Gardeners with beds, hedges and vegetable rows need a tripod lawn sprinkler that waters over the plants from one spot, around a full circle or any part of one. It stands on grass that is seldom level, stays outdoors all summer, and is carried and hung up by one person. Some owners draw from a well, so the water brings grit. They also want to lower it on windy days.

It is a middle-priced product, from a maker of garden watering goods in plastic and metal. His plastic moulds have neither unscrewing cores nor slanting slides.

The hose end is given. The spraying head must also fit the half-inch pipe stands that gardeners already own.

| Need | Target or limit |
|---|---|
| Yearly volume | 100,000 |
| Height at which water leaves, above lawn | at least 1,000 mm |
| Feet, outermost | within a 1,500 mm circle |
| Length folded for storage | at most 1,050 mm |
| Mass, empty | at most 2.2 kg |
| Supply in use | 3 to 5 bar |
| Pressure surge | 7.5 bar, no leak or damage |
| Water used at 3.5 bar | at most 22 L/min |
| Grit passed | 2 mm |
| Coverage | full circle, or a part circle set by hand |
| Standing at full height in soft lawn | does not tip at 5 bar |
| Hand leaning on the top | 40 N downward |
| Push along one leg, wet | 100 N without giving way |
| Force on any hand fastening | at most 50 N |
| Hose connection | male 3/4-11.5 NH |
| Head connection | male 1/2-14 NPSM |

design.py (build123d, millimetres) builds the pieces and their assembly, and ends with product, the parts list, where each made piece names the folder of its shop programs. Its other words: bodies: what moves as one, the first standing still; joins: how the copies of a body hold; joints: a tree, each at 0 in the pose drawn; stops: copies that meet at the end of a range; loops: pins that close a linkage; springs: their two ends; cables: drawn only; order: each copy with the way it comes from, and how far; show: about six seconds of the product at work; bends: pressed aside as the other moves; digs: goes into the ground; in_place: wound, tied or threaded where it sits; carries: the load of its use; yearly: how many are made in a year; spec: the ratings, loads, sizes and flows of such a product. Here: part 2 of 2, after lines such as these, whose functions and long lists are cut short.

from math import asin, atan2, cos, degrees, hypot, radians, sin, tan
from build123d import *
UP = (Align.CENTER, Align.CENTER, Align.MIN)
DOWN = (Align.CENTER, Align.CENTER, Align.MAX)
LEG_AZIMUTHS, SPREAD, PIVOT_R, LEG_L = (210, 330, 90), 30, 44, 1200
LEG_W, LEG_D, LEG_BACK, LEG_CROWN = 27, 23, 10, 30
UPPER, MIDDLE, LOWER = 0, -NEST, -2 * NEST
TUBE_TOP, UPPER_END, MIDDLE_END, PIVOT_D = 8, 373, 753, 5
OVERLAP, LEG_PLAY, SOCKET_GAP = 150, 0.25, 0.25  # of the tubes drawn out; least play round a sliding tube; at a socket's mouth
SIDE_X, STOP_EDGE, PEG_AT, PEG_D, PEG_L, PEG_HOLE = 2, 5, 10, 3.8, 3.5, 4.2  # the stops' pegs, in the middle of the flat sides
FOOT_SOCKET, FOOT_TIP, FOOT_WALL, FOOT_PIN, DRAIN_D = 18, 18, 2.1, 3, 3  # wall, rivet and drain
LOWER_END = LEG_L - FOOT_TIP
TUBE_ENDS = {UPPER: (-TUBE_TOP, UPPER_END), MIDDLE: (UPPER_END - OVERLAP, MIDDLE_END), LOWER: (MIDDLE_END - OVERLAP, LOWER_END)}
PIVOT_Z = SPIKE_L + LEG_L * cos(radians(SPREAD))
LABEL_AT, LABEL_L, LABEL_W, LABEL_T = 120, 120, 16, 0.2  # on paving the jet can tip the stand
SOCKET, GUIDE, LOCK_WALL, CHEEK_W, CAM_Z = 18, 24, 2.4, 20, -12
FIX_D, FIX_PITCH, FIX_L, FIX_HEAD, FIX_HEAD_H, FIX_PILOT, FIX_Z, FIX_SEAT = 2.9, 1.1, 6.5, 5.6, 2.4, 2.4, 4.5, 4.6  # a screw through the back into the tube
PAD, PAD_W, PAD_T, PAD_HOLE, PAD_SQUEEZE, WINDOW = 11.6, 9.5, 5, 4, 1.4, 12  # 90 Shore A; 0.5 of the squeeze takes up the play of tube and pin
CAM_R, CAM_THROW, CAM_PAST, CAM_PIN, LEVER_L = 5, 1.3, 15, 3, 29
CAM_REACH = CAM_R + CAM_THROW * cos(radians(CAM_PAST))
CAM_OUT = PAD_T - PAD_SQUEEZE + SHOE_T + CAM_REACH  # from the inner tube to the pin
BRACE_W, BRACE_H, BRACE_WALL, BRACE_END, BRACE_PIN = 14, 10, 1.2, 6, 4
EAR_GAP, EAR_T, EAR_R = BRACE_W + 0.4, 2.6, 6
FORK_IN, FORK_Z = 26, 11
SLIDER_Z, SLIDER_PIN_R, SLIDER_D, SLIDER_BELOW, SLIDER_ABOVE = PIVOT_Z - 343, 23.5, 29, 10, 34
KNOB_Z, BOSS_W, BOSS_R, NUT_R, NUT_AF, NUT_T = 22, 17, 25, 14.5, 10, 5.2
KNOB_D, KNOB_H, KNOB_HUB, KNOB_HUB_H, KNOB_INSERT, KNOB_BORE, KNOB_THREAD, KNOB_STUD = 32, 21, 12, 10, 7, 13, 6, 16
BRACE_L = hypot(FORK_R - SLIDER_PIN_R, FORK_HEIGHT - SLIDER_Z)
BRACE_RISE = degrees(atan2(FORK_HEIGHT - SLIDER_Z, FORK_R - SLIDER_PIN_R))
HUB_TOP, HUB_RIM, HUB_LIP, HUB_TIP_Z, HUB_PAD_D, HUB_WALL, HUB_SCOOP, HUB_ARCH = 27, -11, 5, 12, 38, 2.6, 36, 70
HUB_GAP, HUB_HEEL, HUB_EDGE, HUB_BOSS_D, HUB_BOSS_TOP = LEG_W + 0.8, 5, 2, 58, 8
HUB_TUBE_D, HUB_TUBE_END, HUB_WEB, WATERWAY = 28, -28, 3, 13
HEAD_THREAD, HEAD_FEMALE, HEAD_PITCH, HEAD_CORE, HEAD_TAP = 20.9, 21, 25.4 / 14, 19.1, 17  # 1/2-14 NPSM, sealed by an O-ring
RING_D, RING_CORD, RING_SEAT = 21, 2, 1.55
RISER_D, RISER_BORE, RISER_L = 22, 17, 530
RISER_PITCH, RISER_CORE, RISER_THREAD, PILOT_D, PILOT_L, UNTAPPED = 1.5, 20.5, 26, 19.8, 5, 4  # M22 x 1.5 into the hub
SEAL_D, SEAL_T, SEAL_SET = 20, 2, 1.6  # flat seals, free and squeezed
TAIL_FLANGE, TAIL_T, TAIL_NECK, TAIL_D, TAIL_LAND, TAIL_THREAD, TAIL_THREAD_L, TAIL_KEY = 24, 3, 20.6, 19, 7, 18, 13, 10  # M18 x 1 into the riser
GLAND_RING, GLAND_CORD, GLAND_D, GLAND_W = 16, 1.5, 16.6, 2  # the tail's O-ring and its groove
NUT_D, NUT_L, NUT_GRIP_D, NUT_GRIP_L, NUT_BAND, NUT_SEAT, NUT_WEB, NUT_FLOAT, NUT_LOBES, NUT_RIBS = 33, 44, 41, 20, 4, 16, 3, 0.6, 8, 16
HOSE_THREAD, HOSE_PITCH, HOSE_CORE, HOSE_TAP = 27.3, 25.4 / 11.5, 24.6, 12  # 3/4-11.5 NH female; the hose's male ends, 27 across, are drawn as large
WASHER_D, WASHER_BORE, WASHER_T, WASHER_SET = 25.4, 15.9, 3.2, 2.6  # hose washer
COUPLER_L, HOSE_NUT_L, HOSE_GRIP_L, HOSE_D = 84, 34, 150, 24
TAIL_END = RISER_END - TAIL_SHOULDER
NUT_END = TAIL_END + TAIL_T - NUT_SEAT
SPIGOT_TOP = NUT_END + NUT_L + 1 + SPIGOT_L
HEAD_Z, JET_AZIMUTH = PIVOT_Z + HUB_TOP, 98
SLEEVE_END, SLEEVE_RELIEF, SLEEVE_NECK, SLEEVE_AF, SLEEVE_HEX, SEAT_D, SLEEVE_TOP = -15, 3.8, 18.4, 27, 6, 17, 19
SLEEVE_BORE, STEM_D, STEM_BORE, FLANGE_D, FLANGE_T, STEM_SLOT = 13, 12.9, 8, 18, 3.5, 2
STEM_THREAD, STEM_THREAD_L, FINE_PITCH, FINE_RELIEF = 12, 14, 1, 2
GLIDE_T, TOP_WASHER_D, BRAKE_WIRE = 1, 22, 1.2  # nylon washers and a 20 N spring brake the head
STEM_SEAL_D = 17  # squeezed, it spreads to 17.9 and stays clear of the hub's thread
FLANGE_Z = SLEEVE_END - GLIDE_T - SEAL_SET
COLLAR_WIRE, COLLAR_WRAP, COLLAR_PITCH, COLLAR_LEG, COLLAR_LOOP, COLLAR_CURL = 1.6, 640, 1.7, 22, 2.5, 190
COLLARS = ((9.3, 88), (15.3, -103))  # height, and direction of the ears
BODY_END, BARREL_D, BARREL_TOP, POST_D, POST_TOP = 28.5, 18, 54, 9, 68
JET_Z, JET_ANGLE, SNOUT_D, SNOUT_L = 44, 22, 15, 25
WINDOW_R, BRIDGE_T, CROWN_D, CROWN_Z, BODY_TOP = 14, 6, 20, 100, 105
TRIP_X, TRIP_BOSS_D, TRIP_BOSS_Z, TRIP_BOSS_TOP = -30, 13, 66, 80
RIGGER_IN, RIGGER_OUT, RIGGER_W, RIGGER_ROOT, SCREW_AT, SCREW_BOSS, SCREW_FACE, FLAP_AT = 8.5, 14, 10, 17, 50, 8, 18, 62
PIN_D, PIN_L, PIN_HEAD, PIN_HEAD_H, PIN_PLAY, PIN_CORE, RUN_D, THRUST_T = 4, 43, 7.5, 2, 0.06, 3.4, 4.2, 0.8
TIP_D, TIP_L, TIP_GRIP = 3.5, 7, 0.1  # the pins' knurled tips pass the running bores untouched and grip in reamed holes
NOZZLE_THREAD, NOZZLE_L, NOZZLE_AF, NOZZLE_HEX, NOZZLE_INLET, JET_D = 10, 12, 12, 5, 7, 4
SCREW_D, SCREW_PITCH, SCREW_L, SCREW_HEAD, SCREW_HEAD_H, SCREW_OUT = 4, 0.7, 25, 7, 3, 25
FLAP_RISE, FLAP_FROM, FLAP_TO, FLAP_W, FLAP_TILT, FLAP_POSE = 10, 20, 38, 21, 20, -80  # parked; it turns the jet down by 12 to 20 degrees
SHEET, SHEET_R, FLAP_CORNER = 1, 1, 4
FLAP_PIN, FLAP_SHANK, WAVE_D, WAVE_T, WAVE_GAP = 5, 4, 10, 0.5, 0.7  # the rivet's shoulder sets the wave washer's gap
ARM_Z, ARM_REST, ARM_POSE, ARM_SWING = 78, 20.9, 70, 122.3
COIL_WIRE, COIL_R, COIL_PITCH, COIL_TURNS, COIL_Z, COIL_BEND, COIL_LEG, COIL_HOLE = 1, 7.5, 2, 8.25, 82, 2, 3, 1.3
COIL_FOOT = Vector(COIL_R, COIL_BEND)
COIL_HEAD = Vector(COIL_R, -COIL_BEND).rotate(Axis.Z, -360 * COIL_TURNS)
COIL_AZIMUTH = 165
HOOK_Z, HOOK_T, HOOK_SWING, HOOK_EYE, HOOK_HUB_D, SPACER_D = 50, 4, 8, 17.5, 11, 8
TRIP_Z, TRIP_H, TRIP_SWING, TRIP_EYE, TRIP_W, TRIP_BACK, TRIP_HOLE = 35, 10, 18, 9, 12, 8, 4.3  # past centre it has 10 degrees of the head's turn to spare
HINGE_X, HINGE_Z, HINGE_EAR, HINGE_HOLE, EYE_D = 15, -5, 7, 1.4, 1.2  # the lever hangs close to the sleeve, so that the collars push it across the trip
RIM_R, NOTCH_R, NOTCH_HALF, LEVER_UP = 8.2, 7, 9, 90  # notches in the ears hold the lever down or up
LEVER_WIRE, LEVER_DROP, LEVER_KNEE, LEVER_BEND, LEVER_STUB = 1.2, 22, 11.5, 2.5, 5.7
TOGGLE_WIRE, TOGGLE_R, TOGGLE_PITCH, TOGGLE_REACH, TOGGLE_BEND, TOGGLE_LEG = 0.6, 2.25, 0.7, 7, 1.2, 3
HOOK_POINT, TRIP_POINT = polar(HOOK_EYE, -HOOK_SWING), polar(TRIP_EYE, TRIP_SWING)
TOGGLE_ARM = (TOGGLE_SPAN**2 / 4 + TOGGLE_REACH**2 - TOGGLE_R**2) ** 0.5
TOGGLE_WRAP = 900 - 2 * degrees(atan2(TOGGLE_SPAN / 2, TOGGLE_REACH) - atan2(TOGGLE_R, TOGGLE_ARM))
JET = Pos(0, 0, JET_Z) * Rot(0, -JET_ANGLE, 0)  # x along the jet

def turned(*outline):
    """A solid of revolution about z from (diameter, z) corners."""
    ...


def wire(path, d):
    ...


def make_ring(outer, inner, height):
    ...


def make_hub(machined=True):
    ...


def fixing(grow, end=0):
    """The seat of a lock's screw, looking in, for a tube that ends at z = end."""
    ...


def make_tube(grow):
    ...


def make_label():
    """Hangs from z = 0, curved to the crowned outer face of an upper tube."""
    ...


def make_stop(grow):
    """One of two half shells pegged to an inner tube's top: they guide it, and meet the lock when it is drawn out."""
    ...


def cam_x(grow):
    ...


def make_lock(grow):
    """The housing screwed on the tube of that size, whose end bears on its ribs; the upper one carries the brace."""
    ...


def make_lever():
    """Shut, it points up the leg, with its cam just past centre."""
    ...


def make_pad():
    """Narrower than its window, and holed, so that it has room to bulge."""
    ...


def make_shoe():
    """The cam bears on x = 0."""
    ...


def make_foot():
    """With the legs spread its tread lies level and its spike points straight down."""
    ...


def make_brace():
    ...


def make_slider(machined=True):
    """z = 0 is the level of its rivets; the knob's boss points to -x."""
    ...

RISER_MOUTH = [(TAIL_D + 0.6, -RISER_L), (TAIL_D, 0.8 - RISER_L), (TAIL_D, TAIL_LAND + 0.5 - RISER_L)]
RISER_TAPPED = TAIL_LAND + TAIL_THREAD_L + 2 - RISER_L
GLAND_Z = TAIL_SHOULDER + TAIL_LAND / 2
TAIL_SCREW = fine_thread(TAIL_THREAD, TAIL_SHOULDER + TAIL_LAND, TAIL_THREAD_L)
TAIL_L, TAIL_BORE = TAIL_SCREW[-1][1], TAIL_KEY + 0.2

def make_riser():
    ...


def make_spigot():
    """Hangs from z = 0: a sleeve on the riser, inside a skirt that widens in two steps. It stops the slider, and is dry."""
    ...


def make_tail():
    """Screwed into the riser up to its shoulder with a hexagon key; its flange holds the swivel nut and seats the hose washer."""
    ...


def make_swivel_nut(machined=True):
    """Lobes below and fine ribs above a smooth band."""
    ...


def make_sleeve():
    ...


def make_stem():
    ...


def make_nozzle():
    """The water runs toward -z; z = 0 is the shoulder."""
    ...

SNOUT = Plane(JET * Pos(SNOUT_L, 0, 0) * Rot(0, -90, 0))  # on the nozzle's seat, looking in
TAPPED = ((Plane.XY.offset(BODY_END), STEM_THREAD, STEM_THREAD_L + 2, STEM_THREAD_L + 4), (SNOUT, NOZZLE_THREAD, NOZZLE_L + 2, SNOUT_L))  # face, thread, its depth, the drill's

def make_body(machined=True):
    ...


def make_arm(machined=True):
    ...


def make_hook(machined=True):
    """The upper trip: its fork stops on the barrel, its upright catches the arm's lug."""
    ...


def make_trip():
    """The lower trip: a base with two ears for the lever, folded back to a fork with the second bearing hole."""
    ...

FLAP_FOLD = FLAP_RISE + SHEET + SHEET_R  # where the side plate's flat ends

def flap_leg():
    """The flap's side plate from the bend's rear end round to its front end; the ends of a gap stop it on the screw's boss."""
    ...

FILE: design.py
def make_flap():
    """Pivots about y; the side plate lies at y = 0, and the roof reaches over the jet beyond the spoon."""
    with BuildPart() as flap:
        with BuildSketch(Plane.XZ) as plate:
            Polygon((FLAP_FROM, FLAP_FOLD), *flap_leg(), (FLAP_TO, FLAP_FOLD), align=None)
            fillet(plate.vertices().filter_by(lambda v: abs(v.Y - FLAP_FOLD) > 0.1), SHEET_R)
            Circle(FLAP_PIN / 2 + 0.05, mode=Mode.SUBTRACT)
        extrude(amount=SHEET)
        with BuildSketch(Plane.YZ.offset(FLAP_FROM)):
            with Locations((SHEET_R, FLAP_FOLD)):
                Circle(SHEET_R + SHEET)
                Circle(SHEET_R, mode=Mode.SUBTRACT)
                Rectangle(FLAP_W, FLAP_W, align=Align.MAX, mode=Mode.INTERSECT)
        extrude(amount=FLAP_TO - FLAP_FROM)
        with BuildSketch(Plane.XY.offset(FLAP_RISE)) as roof:
            with Locations((FLAP_FROM, SHEET_R)):
                Rectangle(FLAP_TO - FLAP_FROM, FLAP_W - SHEET_R, align=Align.MIN)
            fillet(roof.vertices().group_by(Axis.Y)[-1], FLAP_CORNER)
        extrude(amount=SHEET)
    return flap.part

PIN_PROFILE = [(0, -PIN_L), (TIP_D - 0.4, -PIN_L), (TIP_D + TIP_GRIP, 0.8 - PIN_L), (TIP_D + TIP_GRIP, TIP_L - PIN_L), (PIN_D - PIN_PLAY, TIP_L + 0.5 - PIN_L), (PIN_D - PIN_PLAY, 0),
               (PIN_HEAD, 0), (PIN_HEAD, 0.8), (PIN_HEAD - 2.5, PIN_HEAD_H - 0.3), (2, PIN_HEAD_H), (0, PIN_HEAD_H)]
SCREW_PROFILE = [(0, -SCREW_L), (2, -SCREW_L), (SCREW_D, 3 - SCREW_L), (SCREW_D, 0), (SCREW_HEAD, 0), (SCREW_HEAD, SCREW_HEAD_H - 0.8), (SCREW_HEAD - 1.6, SCREW_HEAD_H), (0, SCREW_HEAD_H)]


def make_pin():
    with BuildPart() as pin:
        add(turned(*PIN_PROFILE))
    return pin.part


def make_diffuser():
    with BuildPart() as screw:
        add(turned(*SCREW_PROFILE))
        with Locations((0, 0, SCREW_HEAD_H)):
            Box(2 * SCREW_HEAD, 1, SCREW_HEAD_H, mode=Mode.SUBTRACT)
    return screw.part


def level(direction):
    return Vector(direction.X, direction.Y).normalized()


def coil_path(r, pitch, wrap, arm, bend, leg):
    """A left-hand coil that rises from (r, 0, 0), with a straight arm at each end whose tip is bent along the axis."""
    with BuildLine() as path:
        coil = Helix(pitch, pitch * wrap / 360, r, lefthand=True)
        for end, way in ((0, -1), (1, 1)):
            out, axial = level(coil % end * way), Vector(0, 0, way)
            knee = coil @ end + out * arm
            if arm:
                Line(coil @ end, knee)
            turn = TangentArc(knee, knee + (out + axial) * bend, tangent=out)
            Line(turn @ 1, turn @ 1 + axial * leg)
    return path.wire()


def make_arm_spring():
    return wire(coil_path(COIL_R, COIL_PITCH, 360 * COIL_TURNS, 0, COIL_BEND, COIL_LEG), COIL_WIRE)


def toggle_path():
    return coil_path(TOGGLE_R, TOGGLE_PITCH, TOGGLE_WRAP, TOGGLE_ARM - TOGGLE_BEND, TOGGLE_BEND, TOGGLE_LEG)


def make_trip_spring():
    return wire(toggle_path(), TOGGLE_WIRE)


def collar_path():
    """Its ears cross on +x, so that a pinch opens it; they curl toward each other, and the lever meets their straight backs."""
    with BuildLine() as path:
        rise = COLLAR_PITCH * COLLAR_WRAP / 360
        coil = Helix(COLLAR_PITCH, rise, (SEAT_D + COLLAR_WIRE) / 2, center=(0, 0, -rise / 2))
        for end, way in ((0, -1), (1, 1)):
            out = level(coil % end * way)
            ear = Line(coil @ end, coil @ end + out * COLLAR_LEG)
            inward = out.cross(Vector(0, 0, way))
            middle = ear @ 1 + inward * COLLAR_LOOP
            ThreePointArc([middle + (out * sin(radians(a)) - inward * cos(radians(a))) * COLLAR_LOOP for a in (0, COLLAR_CURL / 2, COLLAR_CURL)])
    return path.wire().rotate(Axis.Z, 360 - COLLAR_WRAP / 2)


def make_collar():
    return wire(collar_path(), COLLAR_WIRE)


def lever_path():
    """A V whose tips turn in through the ears, and whose legs spring into the notches."""
    with BuildLine() as path:
        half = FilletPolyline((0, LEVER_STUB, 0), (0, LEVER_KNEE, 0), (0, LEVER_BEND, -LEVER_DROP), radius=LEVER_BEND)
        TangentArc(half @ 1, (0, -LEVER_BEND, -LEVER_DROP), tangent=half % 1)
        mirror(half, Plane.XZ)
    return path.wire()


def make_trip_lever():
    return wire(lever_path(), LEVER_WIRE)


# ---- Bought ----
def make_rivet(d, grip):  # semi-tubular, its end rolled over after fitting; drawn solid and as set
    with BuildPart() as rivet:
        with BuildSketch(Plane.XZ):
            with BuildLine():
                dome = RadiusArc((0, 0.6 * d), (0.875 * d, 0), 0.94 * d)
                Polyline(dome @ 1, (d / 2, 0), (d / 2, -grip / 2), (0, -grip / 2), dome @ 0)
            make_face()
        revolve(axis=Axis.Z)
        mirror(about=Plane.XY.offset(-grip / 2))
    return rivet.part


def make_flap_rivet():  # z = 0 is its shoulder; drawn solid and as set
    head, end = SHEET + WAVE_GAP, RIGGER_IN - RIGGER_OUT
    return turned((0, head + 1.5), (WAVE_D - 3, head + 1.5), (WAVE_D, head + 0.7), (WAVE_D, head), (FLAP_PIN, head), (FLAP_PIN, 0), (FLAP_SHANK, 0),
                  (FLAP_SHANK, end), (FLAP_SHANK + 2.4, end), (FLAP_SHANK + 1.4, end - 1), (0, end - 1))


def make_lock_screw():
    with BuildPart() as screw:
        add(turned((0, -FIX_L), (FIX_D - 0.8, -FIX_L), (FIX_D, 1 - FIX_L), (FIX_D, 0), (FIX_HEAD, 0), (FIX_HEAD, FIX_HEAD_H / 2), (FIX_HEAD - 2, FIX_HEAD_H), (0, FIX_HEAD_H)))
        with Locations(Pos(0, 0, FIX_HEAD_H), Pos(0, 0, FIX_HEAD_H) * Rot(0, 0, 90)):
            Box(FIX_D, 0.7, FIX_HEAD_H, mode=Mode.SUBTRACT)
    return screw.part


def make_nut():
    with BuildPart() as nut:
        with BuildSketch():
            RegularPolygon(NUT_AF / 2, 6, major_radius=False)
            Circle(KNOB_THREAD / 2, mode=Mode.SUBTRACT)
        extrude(amount=NUT_T)
    return nut.part


def make_knob():
    with BuildPart() as knob:
        with BuildSketch(Plane.XY.offset(KNOB_HUB_H)) as star:
            Circle(KNOB_D / 2)
            with PolarLocations(KNOB_D * 0.56, 7):
                Circle(KNOB_D * 0.15, mode=Mode.SUBTRACT)
            fillet(star.vertices(), KNOB_D * 0.06)
        extrude(amount=KNOB_H - KNOB_HUB_H)
        with Locations((0, 0, KNOB_H - KNOB_D * 0.9)):
            Sphere(KNOB_D * 0.9, mode=Mode.INTERSECT)
        Cylinder(KNOB_HUB / 2, KNOB_HUB_H, align=UP)
        Cylinder(KNOB_INSERT / 2, KNOB_BORE, align=UP, mode=Mode.SUBTRACT)
    return knob.part


def make_knob_stud():
    with BuildPart() as stud:
        Cylinder(KNOB_INSERT / 2, KNOB_BORE, align=UP)
        Cylinder(KNOB_THREAD / 2, KNOB_STUD, align=DOWN)
        chamfer(stud.edges().sort_by(Axis.Z)[0], 0.6)
    return stud.part


def make_o_ring(d, cord):
    with BuildPart() as ring:
        Torus((d + cord) / 2, cord / 2)
    return ring.part


def make_coupler():
    """The gardener's brass quick coupling; it hangs from z = 0."""
    return turned((WATERWAY, 0), (HOSE_THREAD - 3, 0), (HOSE_THREAD, -1.5), (HOSE_THREAD, -12), (23, -12), (23, -56), (31, -56), (33, -58), (33, -68), (31.5, -69),
                  (33, -70), (33, 2 - COUPLER_L), (31, -COUPLER_L), (HOSE_THREAD, -COUPLER_L), (HOSE_THREAD, -COUPLER_L - 10), (WATERWAY, -COUPLER_L - 10))

def make_hose_nut():
    return turned((HOSE_THREAD, 0), (35, 0), (37, -2), (37, 2 - HOSE_NUT_L), (35, -HOSE_NUT_L), (WATERWAY, -HOSE_NUT_L), (WATERWAY, -10), (HOSE_THREAD, -10))


def make_hose_grip():
    return turned((WATERWAY, 0), (37, 0), (37, -30), (35, -32), (HOSE_D + 3, -HOSE_GRIP_L), (WATERWAY, -HOSE_GRIP_L))


# ---- Places ----
ACROSS = Rot(90, 0, 0)  # z to -y
SIDES = [Rot(0, 0, azimuth) for azimuth in LEG_AZIMUTHS]
LEGS = [side * Pos(PIVOT_R, 0, PIVOT_Z) * Rot(0, -SPREAD, 0) for side in SIDES]
LOCKS = [(leg * Pos(0, 0, -TUBE_ENDS[grow][1]), grow) for grow in (UPPER, MIDDLE) for leg in LEGS]
CAMS = [place * Pos(cam_x(grow), 0, CAM_Z) for place, grow in LOCKS]
BRACES = [side * Pos(SLIDER_PIN_R, 0, SLIDER_Z) * Rot(0, -BRACE_RISE, 0) for side in SIDES]
KNOB = Pos(0, 0, SLIDER_Z + KNOB_Z) * ACROSS
HEAD = Pos(0, 0, HEAD_Z) * Rot(0, 0, JET_AZIMUTH)
ARM = HEAD * Pos(0, 0, ARM_Z) * Rot(0, 0, ARM_REST + ARM_POSE)
COIL = HEAD * Pos(0, 0, COIL_Z) * Rot(0, 0, COIL_AZIMUTH)
SHAFT = HEAD * Pos(TRIP_X, 0, 0)
HOOK = SHAFT * Pos(0, 0, HOOK_Z) * Rot(0, 0, -HOOK_SWING)
TRIP = SHAFT * Pos(0, 0, TRIP_Z) * Rot(0, 0, TRIP_SWING)
HINGE = TRIP * Pos(HINGE_X, 0, HINGE_Z)
FLAP = HEAD * JET * Pos(FLAP_AT, -RIGGER_OUT, 0)
SCREW = HEAD * JET * Pos(SCREW_AT, 0, 0) * ACROSS
PIVOT_GRIP, BRACE_GRIP, FOOT_GRIP = HUB_GAP + 2 * HUB_WALL + 0.4, EAR_GAP + 2 * EAR_T, LEG_W + 2 * (LOWER + FOOT_WALL)
COUPLER_TOP = TAIL_END - WASHER_SET


def toggle_place():
    """Puts the trip spring's tips into the eyes of both trips."""
    low, high = (Vector(p.X, p.Y) for p in sorted((toggle_path() @ 0, toggle_path() @ 1), key=lambda p: p.Z))
    turn = (high - low).get_signed_angle(HOOK_POINT - TRIP_POINT, Vector(0, 0, 1))
    return SHAFT * Pos((HOOK_POINT + TRIP_POINT) / 2) * Pos(0, 0, TRIP_Z + TRIP_H + 1.6) * Rot(0, 0, turn) * Pos((low + high) / -2)


def at(place, x=0, y=0, z=0):
    return list((place * Pos(x, y, z)).position)


def way(place, x=0, y=0, z=0):
    return list((place * Pos(x, y, z)).position - place.position)


def copies(piece, places):
    return [place * piece for place in places]


def on_legs(piece, length):
    return copies(piece, [leg * Pos(0, 0, -length) for leg in LEGS])


def in_pairs(grow):
    return copies(make_stop(grow), [leg * Pos(0, 0, -TUBE_ENDS[grow][0] - OVERLAP / 2) * Rot(turn, 0, 0) for turn in (0, 180) for leg in LEGS])


if __name__ == "__main__":
    assembly = Compound(children=[
        Pos(0, 0, PIVOT_Z) * SIDES[2] * make_hub(),  # Hub-1
        *on_legs(make_tube(UPPER), TUBE_ENDS[UPPER][0]),  # Upper tube
        *on_legs(make_label(), LABEL_AT),  # Lawn label
        *on_legs(make_tube(MIDDLE), TUBE_ENDS[MIDDLE][0]),  # Middle tube
        *on_legs(make_tube(LOWER), TUBE_ENDS[LOWER][0]),  # Lower tube
        *in_pairs(MIDDLE),  # Middle stop
        *in_pairs(LOWER),  # Lower stop
        *on_legs(make_lock(UPPER), UPPER_END),  # Upper lock
        *on_legs(make_lock(MIDDLE), MIDDLE_END),  # Lower lock
        *copies(make_lock_screw(), [place * fixing(grow).location * Rot(180, 0, 0) for place, grow in LOCKS]),  # Lock screw
        *on_legs(make_foot(), LOWER_END),  # Foot
        *on_legs(Pos(SIDE_X, -FOOT_GRIP / 2, FOOT_SOCKET / 2) * ACROSS * make_rivet(FOOT_PIN, FOOT_GRIP), LOWER_END),  # Foot rivet
        *copies(make_lever(), CAMS),  # Lock lever
        *copies(make_pad(), [cam * Pos(-CAM_OUT - PAD_SQUEEZE / 2, 0, 0) for cam in CAMS]),  # Pressure pad
        *copies(make_shoe(), [cam * Pos(-CAM_REACH, 0, 0) for cam in CAMS]),  # Cam shoe
        *copies(make_rivet(CAM_PIN, CHEEK_W), [cam * ACROSS * Pos(0, 0, CHEEK_W / 2) for cam in CAMS]),  # Lever pin
        *copies(make_rivet(PIVOT_D, PIVOT_GRIP), [leg * ACROSS * Pos(0, 0, PIVOT_GRIP / 2) for leg in LEGS]),  # Leg rivet
        *copies(make_brace(), BRACES),  # Brace
        *copies(make_rivet(BRACE_PIN, BRACE_GRIP), [brace * Pos(x, 0, 0) * ACROSS * Pos(0, 0, BRACE_GRIP / 2) for x in (0, BRACE_L) for brace in BRACES]),  # Brace rivet
        Pos(0, 0, SLIDER_Z) * SIDES[2] * make_slider(),  # Slider-1
        KNOB * Pos(0, 0, NUT_R) * Rot(0, 0, 30) * make_nut(),  # Clamp nut-1
        KNOB * Pos(0, 0, RISER_D / 2 + KNOB_STUD) * make_knob(),  # Knob-1
        KNOB * Pos(0, 0, RISER_D / 2 + KNOB_STUD) * make_knob_stud(),  # Knob stud-1
        Pos(0, 0, PIVOT_Z - SEAL_SET) * make_riser(),  # Riser-1
        Pos(0, 0, PIVOT_Z - (SEAL_SET + SEAL_T) / 2) * make_ring(SEAL_D, WATERWAY + 1, SEAL_T),  # Riser seal-1
        Pos(0, 0, SPIGOT_TOP) * make_spigot(),  # Inlet spigot-1
        Pos(0, 0, TAIL_END) * make_tail(),  # Inlet tail-1
        Pos(0, 0, TAIL_END + GLAND_Z) * make_o_ring(GLAND_RING, GLAND_CORD),  # Tail O-ring-1
        Pos(0, 0, NUT_END) * make_swivel_nut(),  # Swivel nut-1
        Pos(0, 0, TAIL_END - (WASHER_SET + WASHER_T) / 2) * make_ring(WASHER_D, WASHER_BORE, WASHER_T),  # Hose washer-1
        Pos(0, 0, COUPLER_TOP) * make_coupler(),  # Hose coupler-1
        Pos(0, 0, COUPLER_TOP - COUPLER_L) * make_hose_nut(),  # Hose end nut-1
        Pos(0, 0, COUPLER_TOP - COUPLER_L - HOSE_NUT_L) * make_hose_grip(),  # Hose end grip-1
        HEAD * Pos(0, 0, -RING_SEAT / 2) * make_o_ring(RING_D, RING_CORD),  # Head O-ring-1
        HEAD * make_sleeve(),  # Bearing sleeve-1
        HEAD * make_stem(),  # Stem-1
        HEAD * Pos(0, 0, FLANGE_Z - (SEAL_T - SEAL_SET) / 2) * make_ring(STEM_SEAL_D, SLEEVE_BORE, SEAL_T),  # Stem seal-1
        HEAD * Pos(0, 0, SLEEVE_END - GLIDE_T) * make_ring(FLANGE_D, SLEEVE_BORE, GLIDE_T),  # Bearing washer-1
        HEAD * Pos(0, 0, SLEEVE_TOP) * make_ring(TOP_WASHER_D, SLEEVE_BORE, GLIDE_T),  # Top washer-1
        HEAD * Pos(0, 0, SLEEVE_TOP + GLIDE_T) * make_ring(SEAT_D, SEAT_D - 2 * BRAKE_WIRE, BODY_END - SLEEVE_TOP - GLIDE_T),  # Bearing spring-1
        *copies(make_collar(), [HEAD * Pos(0, 0, z) * Rot(0, 0, azimuth) for z, azimuth in COLLARS]),  # Arc collar
        HEAD * make_body(),  # Body-1
        HEAD * SNOUT.location * make_nozzle(),  # Nozzle-1
        ARM * make_arm(),  # Impact arm-1
        COIL * make_arm_spring(),  # Arm spring-1
        *copies(make_pin(), [HEAD * Pos(0, 0, BODY_TOP), SHAFT * Pos(0, 0, TRIP_Z - THRUST_T) * Rot(180, 0, 0)]),  # Pivot pin
        *copies(make_ring(POST_D, PIN_D + 0.3, THRUST_T), [HEAD * Pos(0, 0, POST_TOP), SHAFT * Pos(0, 0, TRIP_Z - THRUST_T)]),  # Thrust washer
        HOOK * make_hook(),  # Upper trip-1
        TRIP * make_trip(),  # Lower trip-1
        toggle_place() * make_trip_spring(),  # Trip spring-1
        HINGE * make_trip_lever(),  # Trip lever-1
        FLAP * Rot(0, FLAP_POSE, 0) * make_flap(),  # Deflector flap-1
        FLAP * ACROSS * Pos(0, 0, SHEET) * make_ring(WAVE_D, FLAP_PIN + 0.3, WAVE_T),  # Wave washer-1
        FLAP * ACROSS * make_flap_rivet(),  # Flap rivet-1
        SCREW * Pos(0, 0, SCREW_OUT) * make_diffuser(),  # Diffuser screw-1
        SCREW * Pos(0, 0, SCREW_FACE) * make_ring(6, 4.8, SCREW_OUT - SCREW_FACE),  # Diffuser spring-1
    ])


def made(folder, material, finish, **more):
    return {"folder": folder, "material": material, "finish": finish, **more}


def bought(name, material, finish, **more):
    return {"bought": name, "material": material, "finish": finish, **more}


def thread(male, d, pitch, start, end):
    return {"male": male, "d": d, "pitch": pitch, "from": start, "to": end}


def along_z(male, d, pitch, start, end):
    return thread(male, d, pitch, [0, 0, start], [0, 0, end])


def joint(name, kind, on, place, axis, **more):
    return {"name": name, "type": kind, "on": on, "moves": name, "at": at(place), "axis": way(place, *axis), **more}


def put(copy, place, direction, travel, **more):
    return {"put": [copy], "from": way(place, *direction), "travel": travel, **more}


def stop(name, value, first, second):
    return {"joint": name, "at": value, "between": [first, second]}


X, Y, Z, NX, NY, NZ, WORLD = (1, 0, 0), (0, 1, 0), (0, 0, 1), (-1, 0, 0), (0, -1, 0), (0, 0, -1), Pos()
GREEN, BLACK, GOLD, STEEL = "#1d9a3c paint", "black plastic", "brass", "stainless steel"
ALU, NYLON, STAINLESS, SPRING = "aluminium 6063-T6", "PA6-GF30", "stainless steel 304", "stainless spring steel 301"
BRASS, CAST_BRASS, BAR_ALU, ACETAL, GILT = "brass C360", "brass CC754S", "aluminium 6061-T6", "acetal (POM)", "#d8a850 paint"
THREE = list(enumerate(LEGS, 1))
MIDDLE_TRAVEL = UPPER_END - OVERLAP - PIVOT_D / 2
LOWER_TRAVEL = MIDDLE_END - UPPER_END - OVERLAP + PEG_AT - PEG_D / 2  # with both pushed in, the inlet still hangs 90 above the lawn
SLIDER_DOWN = SLIDER_Z - SLIDER_BELOW - SPIGOT_TOP
SLIDER_UP = PIVOT_Z - UPPER_END + FORK_Z + (BRACE_L**2 - (PIVOT_R - FORK_IN - SLIDER_PIN_R) ** 2) ** 0.5 - SLIDER_Z
LEVER_OPEN, LEVER_END, TRIP_LEVER_ENDS = 120, 204.8, (-11.2, 101.6)
KNOB_TURNS, SCREW_TURNS, HOSE_TURNS = 9, (-3, 26), 5  # until they come out; the diffuser goes in until its spring is solid
JET_REACTION = 11
FORWARD_END, REVERSE_END, TRIP_TURN, ARM_THROW, ARM_CAUGHT = -39.5, 21, 23, 15, 23  # the lever meets the collars, the toggle passes centre; the arm's swings


def lock_parts(k):
    return [f"{piece}-{k}" for piece in ("Lock screw", "Pressure pad", "Cam shoe", "Lever pin")]


def leg_steps(n, leg):
    steps = [{"put": [f"Upper tube-{n}"]}, put(f"Lawn label-{n}", leg, X, 10)]
    for k, size, lock in ((n, "Middle", "Upper"), (n + 3, "Lower", "Lower")):
        steps += [{"group": f"section {k}", "steps": [{"put": [f"{size} tube-{n}"]}, put(f"{size} stop-{n}", leg, Y, 15), put(f"{size} stop-{n + 3}", leg, NY, 15)]},
                  put(f"@section {k}", leg, NZ, OVERLAP + 20), put(f"{lock} lock-{n}", leg, NZ, 480), put(f"Lock screw-{k}", leg, NX, 10),
                  {"group": f"pad {k}", "steps": [{"put": [f"Pressure pad-{k}"]}, put(f"Cam shoe-{k}", leg, X, 10)]}, put(f"@pad {k}", leg, X, 25),
                  put(f"Lock lever-{k}", leg, X, 25), put(f"Lever pin-{k}", leg, NY, 30)]
    steps += [put(f"Foot-{n}", leg, NZ, 30), put(f"Foot rivet-{n}", leg, NY, 30)]
    return [{"group": f"leg {n}", "steps": steps}, put(f"@leg {n}", leg, NZ, 40), put(f"Leg rivet-{n}", leg, NY, 45),
            put(f"Brace-{n}", BRACES[n - 1], NZ, 25), put(f"Brace rivet-{n}", leg, NY, 25), put(f"Brace rivet-{n + 3}", leg, NY, 25)]


def forward(head, trip):
    """The spring brings the arm back, its blow steps the head on, and the jet throws it out again."""
    return [{"move": {"arm": -ARM_POSE}, "seconds": 0.2}, {"move": {"head": head, "trip": trip}, "seconds": 0.1}, {"move": {"arm": ARM_THROW}, "seconds": 0.2}]


def reverse(head, trip):
    """The arm strikes the hook on its way out, and so knocks the head back."""
    return [{"move": {"arm": ARM_CAUGHT - ARM_POSE}, "seconds": 0.08}, {"move": {"head": head, "trip": trip}, "seconds": 0.1}, {"move": {"arm": -ARM_POSE}, "seconds": 0.1}]


product = {
    "name": "Tripod impact sprinkler",
    "yearly": 100000,
    "pieces": {
        "Hub": made("hub", NYLON, BLACK, threads=[along_z(False, HEAD_FEMALE, HEAD_PITCH, HUB_TOP, HUB_TOP - HEAD_TAP), along_z(False, RISER_D, RISER_PITCH, HUB_TUBE_END, -UNTAPPED)]),
        "Upper tube": made("upper_tube", ALU, GREEN),
        "Lawn label": bought(f"outdoor label {LABEL_W} x {LABEL_L}, printed LAWN ONLY - TREAD IN ALL 3 SPIKES", "PVC", "white plastic", grams=0.5),
        "Middle tube": made("middle_tube", ALU, GREEN),
        "Lower tube": made("lower_tube", ALU, GREEN),
        "Middle stop": made("middle_stop", ACETAL, BLACK),
        "Lower stop": made("lower_stop", ACETAL, BLACK),
        "Upper lock": made("upper_lock", NYLON, BLACK),
        "Lower lock": made("lower_lock", NYLON, BLACK),
        "Lock screw": bought(f"tapping screw ISO 7049 ST{FIX_D} x {FIX_L} F, flat end", STAINLESS, STEEL, grams=0.6, threads=[along_z(True, FIX_D, -FIX_PITCH, 0, -FIX_L)]),
        "Foot": made("foot", NYLON, BLACK),
        "Foot rivet": bought(f"RIVET {FOOT_PIN}x{FOOT_GRIP:g}", STAINLESS, STEEL),
        "Lock lever": made("lock_lever", NYLON, BLACK),
        "Pressure pad": made("pressure_pad", "TPU", BLACK),
        "Cam shoe": made("cam_shoe", ACETAL, BLACK),
        "Lever pin": bought(f"RIVET {CAM_PIN}x{CHEEK_W}", STAINLESS, STEEL),
        "Leg rivet": bought(f"RIVET {PIVOT_D}x{PIVOT_GRIP:g}", STAINLESS, STEEL),
        "Brace": made("brace", ALU, GREEN),
        "Brace rivet": bought(f"RIVET {BRACE_PIN}x{BRACE_GRIP:g}", STAINLESS, STEEL),
        "Slider": made("slider", NYLON, BLACK),
        "Clamp nut": bought("ISO4032 M6", STAINLESS, STEEL),
        "Knob": bought("star knob 32, M6x16 stud, DIN 6336", "pa6, glass-filled", BLACK, grams=9),
        "Knob stud": bought("star knob 32, M6x16 stud, DIN 6336", "zinc steel", "zinc steel", grams=6.6, threads=[along_z(True, KNOB_THREAD, 1, 0, -KNOB_STUD)]),
        "Riser": made("riser", ALU, GREEN, threads=[along_z(True, RISER_D, RISER_PITCH, -PILOT_L, -RISER_THREAD - PILOT_L), along_z(False, TAIL_THREAD, FINE_PITCH, RISER_MOUTH[-1][1], RISER_TAPPED)]),
        "Riser seal": bought("flat sealing washer 14 x 20 x 2", "rubber EPDM", "black rubber"),
        "Inlet spigot": made("inlet_spigot", NYLON, BLACK),
        "Inlet tail": made("inlet_tail", BAR_ALU, "aluminium", threads=[along_z(True, TAIL_THREAD, FINE_PITCH, TAIL_SCREW[1][1], TAIL_L)]),
        "Tail O-ring": bought(f"ORING {GLAND_RING}x{GLAND_CORD}", "rubber EPDM", "black rubber"),
        "Swivel nut": made("swivel_nut", NYLON, BLACK, threads=[along_z(False, HOSE_THREAD, HOSE_PITCH, 0, HOSE_TAP)]),
        "Hose washer": bought("garden hose washer 3/4 inch", "rubber EPDM", "black rubber"),

        "Hose coupler": bought("garden hose quick coupling 3/4 inch", "brass", GOLD, prop=True, grams=90, threads=[along_z(True, HOSE_THREAD, HOSE_PITCH, 0, -12), along_z(True, HOSE_THREAD, HOSE_PITCH, -COUPLER_L, -COUPLER_L - 10)]),
        "Hose end nut": bought("garden hose 5/8 inch, with its end fitting", "aluminium", "aluminium", prop=True, grams=20, threads=[along_z(False, HOSE_THREAD, HOSE_PITCH, 0, -10)]),
        "Hose end grip": bought("garden hose 5/8 inch, with its end fitting", "PVC", BLACK, prop=True, grams=50),

        "Head O-ring": bought(f"ORING {RING_D}x{RING_CORD}", "rubber EPDM", "black rubber"),
        "Bearing sleeve": made("bearing_sleeve", BRASS, GOLD, threads=[along_z(True, HEAD_THREAD, HEAD_PITCH, SLEEVE_END, -SLEEVE_RELIEF)]),
        "Stem": made("stem", BRASS, GOLD, threads=[along_z(True, STEM_THREAD, FINE_PITCH, BODY_END + FINE_RELIEF, BODY_END + STEM_THREAD_L)]),
        "Stem seal": bought("flat sealing washer 13 x 17 x 2, 60 Shore A", "rubber EPDM", "black rubber"),  # drawn free, in the gap to which the water's pressure squeezes it
        "Bearing washer": bought("nylon washer 13 x 18 x 1", "PA6", "white plastic"),
        "Top washer": bought("nylon washer 13 x 22 x 1", "PA6", BLACK),
        "Bearing spring": made("bearing_spring", SPRING, STEEL),
        "Arc collar": made("arc_collar", SPRING, STEEL, flexible=True),
        "Body": made("body", CAST_BRASS, GOLD, threads=[*[thread(False, d, FINE_PITCH, list(face.origin), list(face.origin + face.z_dir * deep)) for face, d, deep, _ in TAPPED],
                                                    thread(False, SCREW_D, SCREW_PITCH, at(JET, SCREW_AT, -SCREW_FACE), at(JET, SCREW_AT, -RIGGER_IN))]),
        "Nozzle": made("nozzle", BRASS, GOLD, threads=[along_z(True, NOZZLE_THREAD, FINE_PITCH, FINE_RELIEF, NOZZLE_L)]),
        "Impact arm": made("impact_arm", "zinc", GILT),
        "Arm spring": made("arm_spring", SPRING, STEEL, flexible=True),
        "Pivot pin": made("pivot_pin", STAINLESS, STEEL),
        "Thrust washer": bought("NYLON M4", "PA6", "white plastic"),
        "Upper trip": made("upper_trip", "zinc", GILT),
        "Lower trip": made("lower_trip", STAINLESS, STEEL),
        "Trip spring": made("trip_spring", SPRING, STEEL, flexible=True),
        "Trip lever": made("trip_lever", SPRING, STEEL, flexible=True),
        "Deflector flap": made("deflector_flap", STAINLESS, STEEL),
        "Wave washer": bought(f"DIN137 M{FLAP_PIN}", SPRING, STEEL),
        "Flap rivet": bought(f"semi-tubular shoulder rivet, shoulder {FLAP_PIN} x {SHEET + WAVE_GAP:g}, shank {FLAP_SHANK}", STAINLESS, STEEL, grams=1.7, set=True),
        "Diffuser screw": made("diffuser_screw", STAINLESS, STEEL, threads=[along_z(True, SCREW_D, SCREW_PITCH, 3 - SCREW_L, -2)]),
        "Diffuser spring": made("diffuser_spring", SPRING, STEEL),
    },
    "bodies": {
        "frame": ["Hub-1"],
        "slider": ["Slider-1", "Clamp nut-1", "Brace rivet-1", "Brace rivet-2", "Brace rivet-3"],
        "knob": ["Knob-1", "Knob stud-1"],
        **{f"brace {n}": [f"Brace-{n}"] for n, _ in THREE},
        **{f"leg {n}": [f"Upper tube-{n}", f"Lawn label-{n}", f"Upper lock-{n}", *lock_parts(n), f"Brace rivet-{n + 3}"] for n, _ in THREE},
        **{f"middle {n}": [f"Middle tube-{n}", f"Middle stop-{n}", f"Middle stop-{n + 3}", f"Lower lock-{n}", *lock_parts(n + 3)] for n, _ in THREE},
        **{f"lower {n}": [f"Lower tube-{n}", f"Lower stop-{n}", f"Lower stop-{n + 3}", f"Foot-{n}", f"Foot rivet-{n}"] for n, _ in THREE},
        **{f"lock {k}": [f"Lock lever-{k}"] for k in range(1, 7)},
        "swivel": ["Swivel nut-1"],
        "hose": ["Hose coupler-1", "Hose end nut-1", "Hose end grip-1"],
        "collar 1": ["Arc collar-1"],
        "collar 2": ["Arc collar-2"],
        "head": ["Body-1", "Stem-1", "Stem seal-1", "Bearing washer-1", "Top washer-1", "Bearing spring-1", "Nozzle-1", "Pivot pin-1", "Pivot pin-2", "Thrust washer-1", "Thrust washer-2", "Arm spring-1",
                 "Wave washer-1", "Flap rivet-1", "Diffuser spring-1"],
        "arm": ["Impact arm-1"],
        "hook": ["Upper trip-1"],
        "trip": ["Lower trip-1", "Trip spring-1"],  # the spring floats between the two trips, and closes only 13 degrees at centre
        "trip lever": ["Trip lever-1"],
        "flap": ["Deflector flap-1"],
        "diffuser": ["Diffuser screw-1"],
    },
    "joins": [
        *[[f"Cam shoe-{k}", f"Pressure pad-{k}", "press"] for k in range(1, 7)],
        *[[f"Lawn label-{n}", f"Upper tube-{n}", "glue"] for n, _ in THREE],
        ["Pivot pin-1", "Body-1", "press"], ["Pivot pin-2", "Body-1", "press"],  # knurled tips
        ["Stem-1", "Body-1", "glue"], ["Riser-1", "Hub-1", "glue"], ["Inlet tail-1", "Riser-1", "glue"],  # locking sealant in the threads
        ["Riser-1", "Inlet spigot-1", "glue"],
    ],
    "joints": [
        joint("slider", "slide", "frame", Pos(0, 0, SLIDER_Z), Z, range=[-SLIDER_DOWN, SLIDER_UP], after={"knob": 360}, lifted=True, holds_by=["Knob stud-1", "Riser-1"]),
        joint("knob", "screw", "slider", KNOB, Z, pitch=1, range=[0, 360 * KNOB_TURNS], comes_out=True),
        *[joint(f"leg {n}", "hinge", "frame", leg, Y, lifted=True) for n, leg in THREE],
        *[joint(f"brace {n}", "hinge", "slider", brace, Y) for n, brace in enumerate(BRACES, 1)],
        *[joint(f"middle {n}", "slide", f"leg {n}", CAMS[n - 1] * Pos(-cam_x(UPPER), 0, 0), Z, range=[0, MIDDLE_TRAVEL], after={f"lock {n}": LEVER_OPEN}, lifted=True,
                holds_by=[f"Pressure pad-{n}", f"Middle tube-{n}"]) for n, _ in THREE],
        *[joint(f"lower {n}", "slide", f"middle {n}", CAMS[n + 2] * Pos(-cam_x(MIDDLE), 0, 0), Z, range=[0, LOWER_TRAVEL], after={f"lock {n + 3}": LEVER_OPEN}, lifted=True,
                holds_by=[f"Pressure pad-{n + 3}", f"Lower tube-{n}"]) for n, _ in THREE],
        *[joint(f"lock {k}", "hinge", f"leg {k}" if k < 4 else f"middle {k - 3}", cam, Y, range=[0, LEVER_END], holds_by=[f"Cam shoe-{k}", f"Lock lever-{k}"]) for k, cam in enumerate(CAMS, 1)],
        joint("swivel", "hinge", "frame", Pos(0, 0, NUT_END + NUT_SEAT), Z),  # it turns only until the hose is tight, and has a little end float
        joint("hose", "screw", "swivel", Pos(0, 0, COUPLER_TOP), Z, pitch=HOSE_PITCH, range=[-360 * HOSE_TURNS, 0], comes_out=True),
        *[joint(f"collar {k}", "hinge", "frame", HEAD * Pos(0, 0, z), Z, after={"trip lever": LEVER_UP}, holds_by=[f"Arc collar-{k}", "Bearing sleeve-1"]) for k, (z, _) in enumerate(COLLARS, 1)],
        joint("head", "hinge", "frame", HEAD, Z, after={"trip lever": LEVER_UP}, holds_by=["Top washer-1", "Bearing sleeve-1"]),  # under pressure the bearing washer brakes most
        joint("arm", "hinge", "head", ARM, Z, range=[-ARM_POSE, ARM_SWING - ARM_POSE], holds_by="load"),
        joint("hook", "hinge", "head", HOOK, Z, range=[0, 2 * HOOK_SWING], after={"arm": -ARM_POSE}),
        joint("trip", "hinge", "head", TRIP, Z, range=[-2 * TRIP_SWING, 0]),
        joint("trip lever", "hinge", "trip", HINGE, Y, range=list(TRIP_LEVER_ENDS), holds_by=["Trip lever-1", "Lower trip-1"]),
        joint("flap", "hinge", "head", FLAP, Y, range=[0, FLAP_TILT - FLAP_POSE], holds_by=["Wave washer-1", "Deflector flap-1"]),
        joint("diffuser", "screw", "head", SCREW, Z, pitch=SCREW_PITCH, range=[360 * turns for turns in SCREW_TURNS], comes_out=True, holds_by=["Diffuser spring-1", "Diffuser screw-1"]),
    ],
    "stops": [
        stop("slider", -SLIDER_DOWN, "Slider-1", "Inlet spigot-1"), stop("slider", SLIDER_UP, "Upper tube-1", "Hub-1"),
        *[s for n, _ in THREE for s in (
            stop(f"middle {n}", 0, f"Middle stop-{n}", f"Upper lock-{n}"), stop(f"middle {n}", MIDDLE_TRAVEL, f"Middle tube-{n}", f"Leg rivet-{n}"),
            stop(f"lower {n}", 0, f"Lower stop-{n}", f"Lower lock-{n}"), stop(f"lower {n}", LOWER_TRAVEL, f"Lower tube-{n}", f"Middle stop-{n}"),
            *[stop(f"lock {k}", end, f"Lock lever-{k}", f"{lock} lock-{n}") for k, lock in ((n, "Upper"), (n + 3, "Lower")) for end in (0, LEVER_END)])],
        stop("arm", -ARM_POSE, "Impact arm-1", "Body-1"), stop("arm", ARM_SWING - ARM_POSE, "Impact arm-1", "Body-1"),
        stop("trip lever", TRIP_LEVER_ENDS[0], "Trip lever-1", "Top washer-1"), stop("trip lever", TRIP_LEVER_ENDS[1], "Trip lever-1", "Lower trip-1"),
        stop("hook", 0, "Upper trip-1", "Body-1"), stop("hook", 2 * HOOK_SWING, "Upper trip-1", "Body-1"),
        stop("trip", 0, "Lower trip-1", "Body-1"), stop("trip", -2 * TRIP_SWING, "Lower trip-1", "Body-1"),
        stop("flap", 0, "Deflector flap-1", "Body-1"), stop("flap", FLAP_TILT - FLAP_POSE, "Deflector flap-1", "Body-1"),
    ],
    "loops": [{"between": [f"brace {n}", f"leg {n}"], "at": at(brace, BRACE_L), "axis": way(brace, y=1)} for n, brace in enumerate(BRACES, 1)],
    "bends": [["Trip lever-1", "Lower trip-1"]],
    "springs": [
        {"copy": "Arm spring-1", "from": ["head", at(COIL * Pos(COIL_HEAD), z=CROWN_Z + 2 - COIL_Z)], "to": ["arm", at(COIL * Pos(COIL_FOOT), z=-COIL_BEND - COIL_LEG)]},
        {"copy": "Trip spring-1", "from": ["trip", at(TRIP, TRIP_EYE, 0, TRIP_H - SHEET)], "to": ["hook", at(HOOK, HOOK_EYE, 0, 2)]},
        {"copy": "Diffuser spring-1", "from": ["head", at(SCREW, z=SCREW_FACE)], "to": ["diffuser", at(SCREW, z=SCREW_OUT)]},
    ],
    "cables": [{"d": HOSE_D, "finish": "black rubber", "through": [
        ["hose", [0, 0, COUPLER_TOP - COUPLER_L - HOSE_NUT_L - HOSE_GRIP_L], [0, 0, -1]], ["frame", [-150, -190, HOSE_D / 2], [-0.6, -0.8, 0]],
        ["frame", [-260, -490, HOSE_D / 2], [0, -1, 0]], ["frame", [-220, -810, HOSE_D / 2], [0, -1, 0]]]}],
    "order": [
        {"put": ["Hub-1"]}, put("Riser seal-1", WORLD, NZ, 40), put("Riser-1", WORLD, NZ, 40),
        {"group": "slider", "steps": [{"put": ["Slider-1"]}, put("Clamp nut-1", WORLD, Z, 25)]}, put("@slider", WORLD, NZ, 200),
        {"put": ["Knob-1", "Knob stud-1"], "from": way(KNOB, z=1), "travel": 25},
        put("Inlet spigot-1", WORLD, NZ, 80),
        {"group": "inlet", "steps": [{"put": ["Inlet tail-1"]}, put("Tail O-ring-1", WORLD, Z, 20), put("Swivel nut-1", WORLD, Z, 50)]}, put("@inlet", WORLD, NZ, 30),
        put("Hose washer-1", WORLD, NZ, 25),
        *[step for n, leg in THREE for step in leg_steps(n, leg)],
        {"group": "head", "steps": [
            {"put": ["Body-1"]}, put("Nozzle-1", HEAD * JET, X, NOZZLE_L + 2), put("Thrust washer-1", HEAD, Y, 15),
            {"group": "arm", "steps": [{"put": ["Impact arm-1"]}, put("Arm spring-1", WORLD, Z, 30)]},
            {"put": ["@arm"], "path": [way(ARM, 11), way(ARM, 0, -7), way(ARM, 60)]}, put("Pivot pin-1", WORLD, Z, 50),  # the spring is first wound 60 degrees and hooked into the crown
            {"group": "toggle", "steps": [{"put": ["Lower trip-1"]}, {"put": ["Trip lever-1"], "in_place": "opened"}, put("Trip spring-1", WORLD, Z, 10), put("Upper trip-1", WORLD, Z, 10)]},
            put("@toggle", HEAD, NX, 40),
            {"group": "trip shaft", "steps": [{"put": ["Pivot pin-2"]}, put("Thrust washer-2", WORLD, Z, 50)]}, put("@trip shaft", WORLD, NZ, 75),
            put("Deflector flap-1", FLAP, NY, 30), put("Wave washer-1", FLAP, NY, 10), put("Flap rivet-1", FLAP, NY, 12),
            {"group": "diffuser", "steps": [{"put": ["Diffuser screw-1"]}, put("Diffuser spring-1", SCREW, NZ, 30)]}, put("@diffuser", SCREW, Z, 20),
            {"group": "bearing", "steps": [{"put": ["Stem-1"]}, *[put(copy, WORLD, Z, 60) for copy in (
                "Stem seal-1", "Bearing washer-1", "Bearing sleeve-1", "Arc collar-1", "Arc collar-2", "Top washer-1", "Bearing spring-1")]]},
            put("@bearing", WORLD, NZ, 40)]},
        put("Head O-ring-1", WORLD, Z, 10), put("@head", WORLD, Z, 30),
        put("Hose coupler-1", WORLD, NZ, 20), {"put": ["Hose end nut-1", "Hose end grip-1"], "from": [0, 0, -1], "travel": 20},
    ],
    "show": [
        *[step for beat in range(1, 6) for step in forward(FORWARD_END * beat / 5, 0)], *forward(FORWARD_END - TRIP_TURN, -TRIP_SWING - HOOK_SWING)[:2],
        {"move": {"trip": -2 * TRIP_SWING, "hook": 2 * HOOK_SWING}, "seconds": 0.15},
        *[step for beat in range(7, -1, -1) for step in reverse(REVERSE_END - 11 * beat, -2 * TRIP_SWING)], *reverse(REVERSE_END + TRIP_TURN, HOOK_SWING - TRIP_SWING),
        {"move": {"trip": 0, "hook": 0}, "seconds": 0.15}, {"move": {"arm": ARM_THROW}, "seconds": 0.2},
    ],
    "spec": {
        "size": [None, None, 1220], "grams": 1850,
        "mates": [["Hub-1", "1/2 NPSM"], ["Swivel nut-1", "GHT 3/4"]],
        "flows": [{"of": "water", "bar": 5.5, "in": [0, 0, TAIL_END + 5], "out": at(HEAD * JET, SNOUT_L - 8), "bore": JET_D}],  # from the inlet into the nozzle
        "loads": [{"in": copy, "bar": 8.3} for copy in ("Inlet tail-1", "Riser-1", "Hub-1", "Body-1")],
    },
    "digs": [f"Foot-{n}" for n, _ in THREE],  # above 3 bar the jet lifts a foot of the full-height stand: its spikes must be in the lawn
    "carries": [{"on": ["Hub-1"], "newtons": 50}, {"on": ["Nozzle-1"], "newtons": JET_REACTION, "way": way(HEAD * JET, -1)}],
}
